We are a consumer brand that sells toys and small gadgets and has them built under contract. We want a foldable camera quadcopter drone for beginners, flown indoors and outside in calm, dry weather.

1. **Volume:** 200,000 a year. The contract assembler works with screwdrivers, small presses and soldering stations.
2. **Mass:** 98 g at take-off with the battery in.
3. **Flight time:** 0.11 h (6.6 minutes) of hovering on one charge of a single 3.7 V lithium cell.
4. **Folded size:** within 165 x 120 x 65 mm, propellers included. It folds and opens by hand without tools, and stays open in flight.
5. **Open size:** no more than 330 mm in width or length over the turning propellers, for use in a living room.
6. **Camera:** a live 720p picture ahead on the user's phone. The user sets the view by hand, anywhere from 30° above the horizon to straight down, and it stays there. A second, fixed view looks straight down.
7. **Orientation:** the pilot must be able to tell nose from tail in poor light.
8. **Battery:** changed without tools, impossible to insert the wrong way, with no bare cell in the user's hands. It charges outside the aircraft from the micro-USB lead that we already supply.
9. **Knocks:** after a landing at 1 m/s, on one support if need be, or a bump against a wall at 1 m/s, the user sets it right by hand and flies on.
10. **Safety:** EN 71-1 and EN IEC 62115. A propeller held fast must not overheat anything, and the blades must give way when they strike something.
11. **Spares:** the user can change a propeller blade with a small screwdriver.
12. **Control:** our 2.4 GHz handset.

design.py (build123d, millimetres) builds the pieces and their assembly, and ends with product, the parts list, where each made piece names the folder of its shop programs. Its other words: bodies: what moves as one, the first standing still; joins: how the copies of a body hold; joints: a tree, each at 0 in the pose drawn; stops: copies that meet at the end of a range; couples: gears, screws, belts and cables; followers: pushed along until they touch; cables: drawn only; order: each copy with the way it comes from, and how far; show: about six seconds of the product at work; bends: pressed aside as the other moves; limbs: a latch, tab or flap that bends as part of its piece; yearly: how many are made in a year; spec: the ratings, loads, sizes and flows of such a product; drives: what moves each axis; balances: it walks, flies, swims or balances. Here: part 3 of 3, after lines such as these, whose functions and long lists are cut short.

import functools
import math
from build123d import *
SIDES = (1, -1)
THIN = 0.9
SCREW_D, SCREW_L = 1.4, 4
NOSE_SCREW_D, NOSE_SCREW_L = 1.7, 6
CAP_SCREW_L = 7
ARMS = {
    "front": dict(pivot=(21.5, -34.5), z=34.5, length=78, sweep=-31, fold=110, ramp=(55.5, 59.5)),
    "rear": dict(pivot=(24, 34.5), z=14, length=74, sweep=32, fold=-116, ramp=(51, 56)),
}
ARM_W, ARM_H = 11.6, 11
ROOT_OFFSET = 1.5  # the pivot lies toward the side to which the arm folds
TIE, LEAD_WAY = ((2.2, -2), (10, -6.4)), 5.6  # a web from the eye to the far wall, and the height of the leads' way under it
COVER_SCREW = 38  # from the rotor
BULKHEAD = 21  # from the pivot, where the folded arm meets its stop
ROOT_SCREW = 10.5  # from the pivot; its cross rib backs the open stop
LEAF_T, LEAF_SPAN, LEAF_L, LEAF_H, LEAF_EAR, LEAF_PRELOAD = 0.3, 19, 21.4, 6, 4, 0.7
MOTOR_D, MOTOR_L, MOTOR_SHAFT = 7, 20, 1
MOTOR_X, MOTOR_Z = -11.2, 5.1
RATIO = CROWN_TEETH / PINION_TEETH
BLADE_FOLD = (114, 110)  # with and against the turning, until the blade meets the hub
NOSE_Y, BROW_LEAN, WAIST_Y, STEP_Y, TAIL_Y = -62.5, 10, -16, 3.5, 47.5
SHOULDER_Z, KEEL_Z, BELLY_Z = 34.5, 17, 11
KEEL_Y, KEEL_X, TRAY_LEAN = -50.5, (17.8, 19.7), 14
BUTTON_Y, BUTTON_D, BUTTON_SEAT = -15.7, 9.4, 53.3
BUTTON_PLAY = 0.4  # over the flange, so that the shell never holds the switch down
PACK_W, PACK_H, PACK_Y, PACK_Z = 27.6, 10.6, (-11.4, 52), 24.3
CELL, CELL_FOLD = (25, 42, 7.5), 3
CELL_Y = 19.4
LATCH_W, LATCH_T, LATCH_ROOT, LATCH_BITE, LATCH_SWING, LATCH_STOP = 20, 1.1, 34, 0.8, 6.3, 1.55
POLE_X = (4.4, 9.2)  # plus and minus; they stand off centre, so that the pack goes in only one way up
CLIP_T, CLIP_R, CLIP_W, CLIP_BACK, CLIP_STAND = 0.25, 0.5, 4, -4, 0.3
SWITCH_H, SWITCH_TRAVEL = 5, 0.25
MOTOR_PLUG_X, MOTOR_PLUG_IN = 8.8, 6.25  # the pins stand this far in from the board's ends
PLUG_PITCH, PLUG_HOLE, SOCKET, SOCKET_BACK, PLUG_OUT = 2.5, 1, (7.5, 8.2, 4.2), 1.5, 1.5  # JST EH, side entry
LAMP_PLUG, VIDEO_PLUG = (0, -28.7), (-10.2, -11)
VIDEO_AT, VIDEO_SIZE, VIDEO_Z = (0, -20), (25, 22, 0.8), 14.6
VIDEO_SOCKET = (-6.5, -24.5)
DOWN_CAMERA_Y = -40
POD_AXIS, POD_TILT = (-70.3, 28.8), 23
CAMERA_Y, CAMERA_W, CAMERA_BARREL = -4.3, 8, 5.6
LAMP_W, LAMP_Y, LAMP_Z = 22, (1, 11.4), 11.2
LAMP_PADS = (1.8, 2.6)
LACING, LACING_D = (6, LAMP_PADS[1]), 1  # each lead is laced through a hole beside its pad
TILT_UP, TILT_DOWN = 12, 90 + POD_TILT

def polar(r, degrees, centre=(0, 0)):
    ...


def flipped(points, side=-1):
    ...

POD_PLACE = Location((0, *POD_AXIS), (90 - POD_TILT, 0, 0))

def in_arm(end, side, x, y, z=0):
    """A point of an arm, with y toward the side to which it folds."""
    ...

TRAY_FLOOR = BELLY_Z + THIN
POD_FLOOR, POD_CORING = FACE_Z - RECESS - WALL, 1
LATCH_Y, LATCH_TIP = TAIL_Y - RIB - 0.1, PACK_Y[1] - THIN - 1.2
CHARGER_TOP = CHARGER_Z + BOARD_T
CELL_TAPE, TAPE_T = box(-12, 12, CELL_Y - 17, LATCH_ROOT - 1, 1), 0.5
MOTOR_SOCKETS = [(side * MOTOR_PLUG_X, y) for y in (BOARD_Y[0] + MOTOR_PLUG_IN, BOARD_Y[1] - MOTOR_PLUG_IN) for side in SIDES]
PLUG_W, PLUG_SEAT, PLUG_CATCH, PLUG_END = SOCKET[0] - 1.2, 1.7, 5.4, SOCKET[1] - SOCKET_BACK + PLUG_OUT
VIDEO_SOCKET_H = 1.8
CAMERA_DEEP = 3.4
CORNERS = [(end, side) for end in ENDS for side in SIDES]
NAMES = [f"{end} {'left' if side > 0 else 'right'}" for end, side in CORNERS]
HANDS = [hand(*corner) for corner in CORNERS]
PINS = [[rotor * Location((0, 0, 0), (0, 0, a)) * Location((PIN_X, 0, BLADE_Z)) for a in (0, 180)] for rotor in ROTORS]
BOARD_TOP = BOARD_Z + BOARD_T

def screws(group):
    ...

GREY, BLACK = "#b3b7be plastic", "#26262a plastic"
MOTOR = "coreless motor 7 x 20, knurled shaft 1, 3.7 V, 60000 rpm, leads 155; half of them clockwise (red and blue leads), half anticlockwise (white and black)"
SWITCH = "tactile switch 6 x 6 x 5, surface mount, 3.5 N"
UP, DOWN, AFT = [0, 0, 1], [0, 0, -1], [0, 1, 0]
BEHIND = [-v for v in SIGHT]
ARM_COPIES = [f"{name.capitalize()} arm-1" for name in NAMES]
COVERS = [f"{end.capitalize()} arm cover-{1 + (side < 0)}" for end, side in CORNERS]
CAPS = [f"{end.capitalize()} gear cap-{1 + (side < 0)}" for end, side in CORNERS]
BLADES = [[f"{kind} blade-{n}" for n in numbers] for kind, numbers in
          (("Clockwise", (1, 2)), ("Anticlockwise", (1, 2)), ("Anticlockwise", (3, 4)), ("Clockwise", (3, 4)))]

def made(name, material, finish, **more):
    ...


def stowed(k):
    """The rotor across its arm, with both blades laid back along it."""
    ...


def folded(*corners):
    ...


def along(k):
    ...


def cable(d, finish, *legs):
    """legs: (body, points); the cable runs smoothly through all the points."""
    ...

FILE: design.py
def motor_lead(k, wire):
    """From the motor along the channel; then, one lead over the other, under the tie, round the eye, up through the slot and over to the plug."""
    end, side = CORNERS[k]
    length, tail, z = ARMS[end]["length"], MOTOR_X - MOTOR_L, LEAD_WAY - 0.9 + 0.42 * wire
    rise = ((236, 5.7), (215, 7.8), (212, 10.2)) if wire > 0 else ((226, 4.8), (203, 7.4), (199, 10.2))
    ring = [(*polar(4.15, a, (-length, ROOT_OFFSET)), high) for a, high in ((292, z), (262, z), *rise)]
    beam = [(tail + 0.4, wire * 1.4, MOTOR_Z), (tail - 2, wire * 1.5, MOTOR_Z), (-COVER_SCREW, wire * 3.2, MOTOR_Z), (-COVER_SCREW - 5, wire * 2.6, MOTOR_Z),
            (-length + BULKHEAD - 1, -2.8, z + 0.2), (-length + ROOT_SCREW, -3.6, z), (-length + 4.6, -3.4, z)]
    x, y = MOTOR_PLUG_X + wire * PLUG_PITCH / 2, MOTOR_SOCKETS[k][1]
    if end == "front":
        y -= PLUG_END
        inside = [(15.5, y - 1 - wire, 48.6), (x + 2.5, y - 6 - wire / 2, 49), (x + 0.5, y - 7.8, 45.6), (x, y - 4.4, BOARD_TOP + 2.4), (x, y, BOARD_TOP + 2.1)]
    else:
        y += PLUG_END
        inside = [(18.2, y + wire, 29), (16.6, y + 1.5 + wire, 34), (16, y + 5.6 + wire / 2, 38.4), (x + 3.6, y + 7.8 - wire / 2, BOARD_TOP + 1.6),
                  (x + 0.3, y + 4, BOARD_TOP + 2.1), (x, y, BOARD_TOP + 2.1)]
    colour = (("red", "blue") if HANDS[k] > 0 else ("black", "white"))[wire < 0]  # plus, red or white, is on pin 1 of every plug
    return cable(0.8, f"{colour} pvc", (f"{NAMES[k]} arm", [in_arm(end, side, *p) for p in beam + ring]), ("frame", [(side * x, y, z) for x, y, z in inside]))


def in_pod(*points):
    return [(POD_PLACE * Location(p)).position for p in points]


def cell_lead(side):
    """From the protection board to the back of its clip."""
    x, z, face = POLE_X[side < 0], CHARGER_TOP + 2.3 - side, CELL_Y - CELL[1] / 2
    return cable(1.6, "red silicone" if side > 0 else "black silicone", ("battery", [
        (x - 11, face, z), (x - 8, face - 0.9, z), (x - 3, CLIP_BACK + 1.1, z), (x, CLIP_BACK, z)]))


def lamp_lead(side):
    """From its pad over to the lacing hole, then past the tilt axis to the plug."""
    pad, (hole, y) = LAMP_PADS[0], LACING
    bow = [polar((hole - pad) / 2, 180 - 30 * k, ((pad + hole) / 2, LAMP_Z)) for k in range(7)]
    loop = [*((x, y, z) for x, z in bow), (hole, y, LAMP_Z - 1.2), (hole - 0.6, y, LAMP_Z - 3.6), (3, 1.8, 4), (1.5, 1, 0)]
    inside = [(1.3, KEEL_Y - 3, 36.5), (0.8, -44, 42), (0.5, -36, PLUG_Z), (0.5, LAMP_PLUG[1] - 3, PLUG_Z)]
    return cable(0.6, "red pvc" if side > 0 else "white pvc", ("pod", in_pod(*flipped(loop, side)[::side])), ("frame", flipped(inside, side)[::side]))


VIDEO_TOP = VIDEO_Z + VIDEO_SIZE[2]
VIDEO_FRONT = VIDEO_AT[1] - VIDEO_SIZE[1] / 2
PLUG_Z = BOARD_TOP + 1.6
pieces = dict([
    *(made(name, "ABS", GREY) for name in (
        "Lower shell", "Top shell", "Power button", "Battery deck", "Camera carrier", "Pivot cap", "Pod front", "Pod rear", "Front left arm", "Front right arm",
        "Rear left arm", "Rear right arm", "Front arm cover", "Rear arm cover", "Front gear cap", "Rear gear cap", "Leg", "Battery case", "Battery lid")),
    made("Lamp lens", "PC", "clear"),
    made("Pinion", "PA6", "white plastic"),
    made("Crown gear", "acetal (POM)", "white plastic"),
    made("Rotor shaft", "stainless steel 304", "steel"),
    made("Propeller hub", "ABS", BLACK),
    made("Hub cap", "ABS", BLACK),
    made("Clockwise blade", "PP", BLACK),
    made("Anticlockwise blade", "PP", BLACK),
    made("Detent leaf", "stainless spring steel 301", "steel", flexible=True),
    made("Pack clip", "phosphor bronze", "nickel", flexible=True),
    made("Battery prong", "brass C260", "nickel"),
    made("Motor pad", "foam", "black foam"),
    made("Cell tape", "foam", "white foam"),
    made("Camera tape", "foam", "black foam"),
    made("Barometer foam", "foam", "black foam"),
    made("Main board", "FR4", "green"),
    made("Lamp board", "FR4", "white"),
    made("Charge board", "FR4", "green"),
])
pieces |= {
    "Motor": {"bought": MOTOR, "material": "steel, nickel plated", "finish": "nickel", "grams": 3.31},
    "Motor shaft": {"bought": MOTOR, "material": "stainless steel", "finish": "steel", "grams": 0.18},
    "Bush": {"bought": "oiled sintered bronze bush 1.5 x 3 x 2", "material": "sintered bronze", "finish": "bronze", "grams": 0.07},
    "Friction ring": {"bought": "ORING 4x1"},
    "Camera": {"bought": "camera module 8 x 8, 720p, 2.8 V 0.1 W, with lens and ribbon", "material": "plastic", "finish": "black plastic", "grams": 0.35},
    "Video module": {"bought": "Wi-Fi video module 2.4 GHz for two cameras, 3.7 V 0.9 W, with wire antenna", "material": "circuit board", "finish": "black plastic", "grams": 1.6},
    "Power switch": {"bought": SWITCH, "material": "pa6", "finish": "black plastic", "grams": 0.25},
    "Switch plunger": {"bought": SWITCH, "material": "pom", "finish": "grey plastic", "grams": 0.03},
    "Motor socket": {"bought": "JST EH header S2B-EH, 2 pins, side entry, 3 A", "material": "pa6", "finish": "white plastic", "grams": 0.17},
    "Motor plug": {"bought": "JST EH plug EHR-2 with two crimp contacts, 3 A", "material": "pa6", "finish": "white plastic", "grams": 0.15},
    "Battery cell": {"bought": "lithium polymer pouch cell 752540, 3.7 V, 0.65 Ah, 25 C, with 15 A protection board, thermistor and leads",
                     "material": "foil pouch, lithium polymer", "finish": "silver foil", "grams": 14.8},
    "Screw": {"bought": f"TAPPING {SCREW_D}x{SCREW_L}", "finish": "nickel"},
    "Gear cap screw": {"bought": f"TAPPING {SCREW_D}x{CAP_SCREW_L}", "finish": "nickel"},
    "Nose screw": {"bought": f"TAPPING {NOSE_SCREW_D}x{NOSE_SCREW_L}", "finish": "nickel"},
}
bodies = {
    "frame": ["Lower shell-1"],
    "pod": ["Pod front-1", "Pod rear-1", "Lamp lens-1", "Lamp lens-2", "Lamp board-1", "Camera-1", "Camera tape-1", "Friction ring-1", "Friction ring-2", *screws("lamp"), *screws("pod")],
    "button": ["Power button-1"],
    "plunger": ["Switch plunger-1"],
    "battery": ["Battery case-1", "Battery lid-1", "Battery cell-1", "Cell tape-1", "Charge board-1", "Pack clip-1", "Pack clip-2"],
}
joints = [
    {"name": "camera tilt", "type": "hinge", "on": "frame", "moves": "pod", "at": [0, *POD_AXIS], "axis": [1, 0, 0], "range": [-TILT_UP, TILT_DOWN],
     "holds_by": ["Friction ring-1", "Pivot cap-1"]},
    {"name": "button", "type": "slide", "on": "frame", "moves": "button", "at": [0, BUTTON_Y, BUTTON_SEAT], "axis": DOWN, "range": [-BUTTON_PLAY, SWITCH_TRAVEL],
     "holds_by": "hand"},  # it lies on the switch, whose own spring lifts it
    {"name": "switch", "type": "slide", "on": "frame", "moves": "plunger", "at": [0, BUTTON_Y, BOARD_TOP + SWITCH_H], "axis": DOWN, "range": [0, SWITCH_TRAVEL]},
    {"name": "battery", "type": "slide", "on": "frame", "moves": "battery", "at": [0, PACK_Y[1], PACK_Z + PACK_H / 2], "axis": AFT,
     "range": [0, TAIL_Y - PACK_Y[0] + 2], "comes_out": True, "after": {"battery latch": LATCH_SWING}},
]
joins = [
    *[[f"Pivot cap-{n}", "Camera carrier-1", "press"] for n in (1, 2)],
    ["Camera tape-1", "Pod front-1", "glue"], ["Camera tape-2", "Camera carrier-1", "glue"],
    *[[f"Camera-{n}", f"Camera tape-{n}", "glue"] for n in (1, 2)],
    ["Power switch-1", "Main board-1", "solder"], ["Barometer foam-1", "Main board-1", "glue"],
    ["Battery lid-1", "Battery case-1", "snap"], ["Cell tape-1", "Battery case-1", "glue"], ["Battery cell-1", "Cell tape-1", "glue"],
    *[[f"Leg-{n}", f"Front gear cap-{n}", "press"] for n in (1, 2)],
    *[[f"Pack clip-{n}", "Charge board-1", "solder"] for n in (1, 2)], *[[f"Battery prong-{n}", "Main board-1", "solder"] for n in (1, 2)],
]
stops = [{"joint": "camera tilt", "at": -TILT_UP, "between": ["Pod front-1", "Top shell-1"]},
         {"joint": "camera tilt", "at": TILT_DOWN, "between": ["Pod front-1", "Camera carrier-1"]}]
couples, drives, arm_steps, propeller_steps = [], [], [], []

for k, name in enumerate(NAMES):
    n, (end, side) = k + 1, CORNERS[k]
    lower_bush, upper_bush, leg_copy = f"Bush-{2 * n - 1}", f"Bush-{2 * n}", [f"Leg-{n}"] * (end == "front")
    cap_screws = [f"Gear cap screw-{2 * n - 1}", f"Gear cap screw-{2 * n}", screws("tabs")[k]]
    shell = "Top shell-1" if end == "front" else "Lower shell-1"
    bodies[f"{name} arm"] = [ARM_COPIES[k], COVERS[k], CAPS[k], *leg_copy, f"Motor-{n}", f"Motor pad-{n}", lower_bush, upper_bush, *screws(name), *cap_screws]
    bodies[f"{name} motor"] = [f"Motor shaft-{n}", f"Pinion-{n}"]
    bodies[f"{name} rotor"] = [f"Rotor shaft-{n}", f"Crown gear-{n}", f"Propeller hub-{n}", f"Hub cap-{n}", screws("hubs")[k]]
    joints += [
        {"name": f"{name} fold", "type": "hinge", "on": "frame", "moves": f"{name} arm", "at": list(in_arm(end, side, -ARMS[end]["length"], ROOT_OFFSET, ARM_H / 2)),
         "axis": [0, 0, HANDS[k]], "range": [0, abs(ARMS[end]["fold"])], "holds_by": [f"Detent leaf-{n}", ARM_COPIES[k]], "lifted": end == "front",
         "after": stowed(k) | (stowed(k + 2) | folded(k + 2) if end == "front" else {})},
        {"name": f"{name} rotor", "type": "hinge", "on": f"{name} arm", "moves": f"{name} rotor", "at": list(in_arm(end, side, 0, 0, MOTOR_Z)), "axis": [0, 0, -HANDS[k]]},
        {"name": f"{name} motor", "type": "hinge", "on": f"{name} arm", "moves": f"{name} motor", "at": list(in_arm(end, side, MOTOR_X, 0, MOTOR_Z)),
         "axis": [-HANDS[k] * v for v in along(k)]},
    ]
    for j, blade in enumerate(BLADES[k]):
        bodies[f"{name} blade {j + 1}"] = [blade]
        joints.append({"name": f"{name} blade {j + 1}", "type": "hinge", "on": f"{name} rotor", "moves": f"{name} blade {j + 1}", "at": list(PINS[k][j].position),
                       "axis": [0, 0, -HANDS[k]], "range": [-BLADE_FOLD[1], BLADE_FOLD[0]], "holds_by": "load"})  # free; the spin pulls it straight
    joins += [[f"Pinion-{n}", f"Motor shaft-{n}", "press"], [f"Crown gear-{n}", f"Rotor shaft-{n}", "press"], [f"Propeller hub-{n}", f"Rotor shaft-{n}", "press"],
              [upper_bush, ARM_COPIES[k], "press"], [lower_bush, CAPS[k], "press"], [f"Motor pad-{n}", COVERS[k], "glue"],
              [f"Motor socket-{n}", "Main board-1", "solder"], [f"Motor plug-{n}", f"Motor socket-{n}", "snap"]]
    stops += [{"joint": f"{name} fold", "at": at, "between": [ARM_COPIES[k], shell]} for at in (0, abs(ARMS[end]["fold"]))]
    couples.append({"follows": f"{name} motor", "drive": f"{name} rotor", "ratio": RATIO, "between": [f"Pinion-{n}", f"Crown gear-{n}"]})
    # The motor has the fast winding, 0.7 ohm; switch, shunt and leads add 0.05, and the supply has 0.065. Through 4.9:1 at 85 %, a hover at 112 g
    # takes 28 g of thrust from each rotor: 2.7 mN m at 5950 rpm and 1.2 A. Full throttle gives 46 g on a full cell (7600 rpm, 1.9 A), 38 g at 3.7 V
    # and 35 g at 3.5 V, which is 1.65, 1.35 and 1.25 times the weight. The peak is that at the controller's limit of 3 A.
    drives.append({"joint": f"{name} rotor", "by": [f"Motor-{n}", f"Motor shaft-{n}"], "rated": 0.003, "peak": 0.007, "speed": 45600})
    arm_steps += [
        {"group": f"{name} gear", "steps": [{"put": [f"Rotor shaft-{n}"]}, {"put": [f"Crown gear-{n}"], "from": UP, "travel": 14}]},
        {"group": f"{name} motor", "steps": [{"put": [f"Motor-{n}", f"Motor shaft-{n}"]}, {"put": [f"Pinion-{n}"], "from": along(k), "travel": 6}]},
        {"group": f"{name} cover", "steps": [{"put": [COVERS[k]]}, {"put": [f"Motor pad-{n}"], "from": UP, "travel": 6}]},
        {"group": f"{name} cap", "steps": [{"put": [CAPS[k]]}, {"put": [lower_bush], "from": UP, "travel": 6},
                                           *({"put": [copy], "from": DOWN, "travel": 6} for copy in leg_copy)]},
        # the hub is pressed on while the housing is still open, with the shaft's lower end on an anvil
        {"group": f"{name} arm", "steps": [
            {"put": [ARM_COPIES[k]]}, *({"put": copies, "from": DOWN, "travel": 18} for copies in ([upper_bush], [f"@{name} gear"])),
            {"put": [f"Propeller hub-{n}"], "from": UP, "travel": 10},
            *({"put": copies, "from": DOWN, "travel": 18} for copies in ([f"@{name} motor"], [f"@{name} cover"], screws(name), [f"@{name} cap"], cap_screws))]},
    ]
    propeller_steps += [{"put": copies, "from": UP, "travel": 8} for copies in (BLADES[k], [f"Hub cap-{n}"], [screws("hubs")[k]])]


def put(copies, way, travel):
    return {"put": copies, "from": way, "travel": travel}


def spin(turns, more=()):
    return {f"{name} rotor": 360 * turns for name in NAMES} | dict(more)


STOWED = {joint: value + 360 * 5 * joint.endswith("rotor") for k in range(4) for joint, value in stowed(k).items()}

product = {
    "name": "Folding camera quadcopter drone",
    "yearly": 200000,
    "pieces": pieces,
    "bodies": bodies,
    "joins": joins,
    "joints": joints,
    "stops": stops,
    "couples": couples,
    "drives": drives,
    "balances": True,
    "followers": [{"joint": "switch", "between": ["Switch plunger-1", "Power button-1"], "toward": -1}],
    "limbs": [{"name": "battery latch", "of": "Battery case-1", "at": [0, LATCH_ROOT + 2, PACK_Z + THIN / 2], "axis": [1, 0, 0], "range": [0, LATCH_SWING],
               "box": [[-LATCH_W / 2 - 0.4, LATCH_ROOT + 2, PACK_Z - 4], [LATCH_W / 2 + 0.4, LATCH_TIP + 0.5, PACK_Z + THIN + 0.3]]}],
    # A leaf lies loose in its two slots, where its ends can turn and slide.
    "bends": [*([f"Detent leaf-{k + 1}", ARM_COPIES[k]] for k in range(4)), *([f"Pack clip-{n}", f"Battery prong-{n}"] for n in (1, 2))],
    # VBAT, 3.7 V, 5 A in a hover, 8 A at full throttle, 12.4 A at most: cell, 15 A protection board, two leads, pack clips, prongs at J1 on the main board.
    #   Each motor, 3 A at most: low-side MOSFET Q1 to Q4 over a shunt, 3 A plug J2 to J5, two leads through its arm. All four plugs have VBAT on pin 1;
    #   the motor's own hand sets its direction. Amplifiers U6 to U9 read the 10 mohm shunts at their pads, 1.5 V at 3 A. The controller
    #   samples them in every pulse and holds the current to 3 A; if a motor stays over 2.5 A times the throttle for 0.3 s, it is blocked, and all four are stopped.
    #   Video module, 0.25 A, and its two cameras on ribbons: switched by Q5, plug J6, four-core lead.
    #   Nose lamps, 25 mA: switched by Q6, plug J7, two-core lead.
    # +3V0, 60 mA: regulator U1, which the power button wakes and the controller holds on; it feeds the controller, radio, inertial sensor and barometer.
    # Holding the button down stops the motors; pulling the pack is the hard disconnect.
    # The pack is charged out of the aircraft, with 0.28 A: micro-USB socket and charger on the charge board, pack clips, protection board.
    # The motors come with their plugs on. The small plugs of the lamp and video leads are left out
    "cables": [
        *(motor_lead(k, wire) for k in range(4) for wire in SIDES),
        *(lead(side) for lead in (cell_lead, lamp_lead) for side in SIDES),
        cable(0.3, "amber polyimide", ("pod", in_pod((0, CAMERA_Y, POD_FLOOR - TAPE_T - CAMERA_DEEP), (0, CAMERA_Y + 1, 6), (0, -1, 0))),
              ("frame", [(0, KEEL_Y - 3, 35), (1, -46, 32), (4, -38, 22), (5, VIDEO_FRONT - 3.5, VIDEO_TOP + 1), (5, VIDEO_FRONT, VIDEO_TOP + 0.6)])),
        cable(0.3, "amber polyimide", ("frame", [(0, DOWN_CAMERA_Y, TRAY_FLOOR + TAPE_T + CAMERA_DEEP), (-1, DOWN_CAMERA_Y + 2, KEEL_Z),
                                                (-4.5, VIDEO_FRONT - 3, VIDEO_TOP + 0.8), (-5, VIDEO_FRONT, VIDEO_TOP + 0.6)])),
        cable(1.2, "black pvc", ("frame", [(*VIDEO_SOCKET, VIDEO_TOP + VIDEO_SOCKET_H), (*VIDEO_SOCKET, KEEL_Z + 4), (-12, -22.6, 28), (-15.4, -18.6, 35.5),
                                          (-17, VIDEO_PLUG[1] - 3.3, PLUG_Z - 1.4), (VIDEO_PLUG[0] - 3, VIDEO_PLUG[1], PLUG_Z)])),
        cable(1, "black pvc", ("frame", [(10.5, VIDEO_FRONT, VIDEO_Z + 0.4), (11.5, VIDEO_FRONT - 6, VIDEO_Z + 0.4), (9, KEEL_Y + 4, VIDEO_Z)])),  # antenna
    ],
    "order": [
        *arm_steps,
        {"group": "pod", "steps": [{"put": ["Pod front-1"]}, *(put(copies, BEHIND, 22) for copies in (
            ["Lamp lens-1", "Lamp lens-2"], ["Camera tape-1"], ["Camera-1"], ["Lamp board-1"], screws("lamp"), ["Friction ring-1", "Friction ring-2"], ["Pod rear-1"], screws("pod")))]},
        {"group": "carrier", "steps": [{"put": ["Camera carrier-1"]}, put(["Camera tape-2"], UP, 10), put(["Camera-2"], UP, 10), put(["Video module-1"], UP, 10), put(screws("video"), UP, 8),
                                       put(["@pod"], [0, -1, 0], 35), put(["Pivot cap-1"], [1, 0, 0], 10), put(["Pivot cap-2"], [-1, 0, 0], 10)]},
        # the cell's leads are soldered to the clips before both are laid in the case
        {"group": "charger", "steps": [{"put": ["Charge board-1"]}, put(["Pack clip-1", "Pack clip-2"], UP, 6)]},
        {"group": "battery", "steps": [{"put": ["Battery case-1"]}, *(put(copies, UP, 14) for copies in (
            ["Cell tape-1"], ["Battery cell-1"], ["@charger"], ["Battery lid-1"]))]},
        {"group": "board", "steps": [{"put": ["Main board-1"]}, put(["Power switch-1", "Switch plunger-1"], UP, 6), put([f"Motor socket-{n}" for n in range(1, 5)], UP, 6),
                                     put(["Battery prong-1", "Battery prong-2"], DOWN, 6), put(["Barometer foam-1"], UP, 6)]},
        {"put": ["Lower shell-1"]},
        put(["@carrier"], DOWN, 50), put(screws("tray"), DOWN, 12), put(screws("cheeks"), UP, 16),
        *(put([f"@{name} arm"], UP, 14) for name in NAMES),
        # each leaf goes in bowed, between the ring and the lead-ins of its slots
        *({"put": [f"Detent leaf-{n}"], "path": [[-side * LEAF_PRELOAD / 2, 0, 0], [0, 0, 14]]} for n, (_, side) in enumerate(CORNERS, 1)),
        put(["Battery deck-1"], UP, 25), put(screws("deck"), UP, 16), put(["@board"], UP, 16), put(screws("board"), UP, 8),
        put(["Motor plug-1", "Motor plug-2"], [0, -1, 0], 7), put(["Motor plug-3", "Motor plug-4"], AFT, 7),
        {"group": "top", "steps": [{"put": ["Top shell-1"]}, put(["Power button-1"], DOWN, 35)]},
        put(["@top"], UP, 35), put(screws("posts"), DOWN, 16), put(["Nose screw-1", "Nose screw-2"], UP, 12),
        *propeller_steps,
        put(["@battery"], AFT, 60),
    ],
    "show": [
        {"move": {"button": SWITCH_TRAVEL}, "seconds": 0.2},
        {"move": {"button": 0}, "light": True, "seconds": 0.2},
        {"move": spin(2, {"camera tilt": TILT_DOWN}), "seconds": 1.3, "steady": True},
        {"move": spin(4, {"camera tilt": 0}), "seconds": 1.3, "steady": True},
        {"move": STOWED, "seconds": 1},
        {"move": folded(2, 3), "seconds": 1},
        {"move": folded(0, 1), "seconds": 1},
    ],
    "spec": {"grams": 98, "volts": 3.7, "watts": 18, "run_hours": 0.11, "use": "toy"},
}
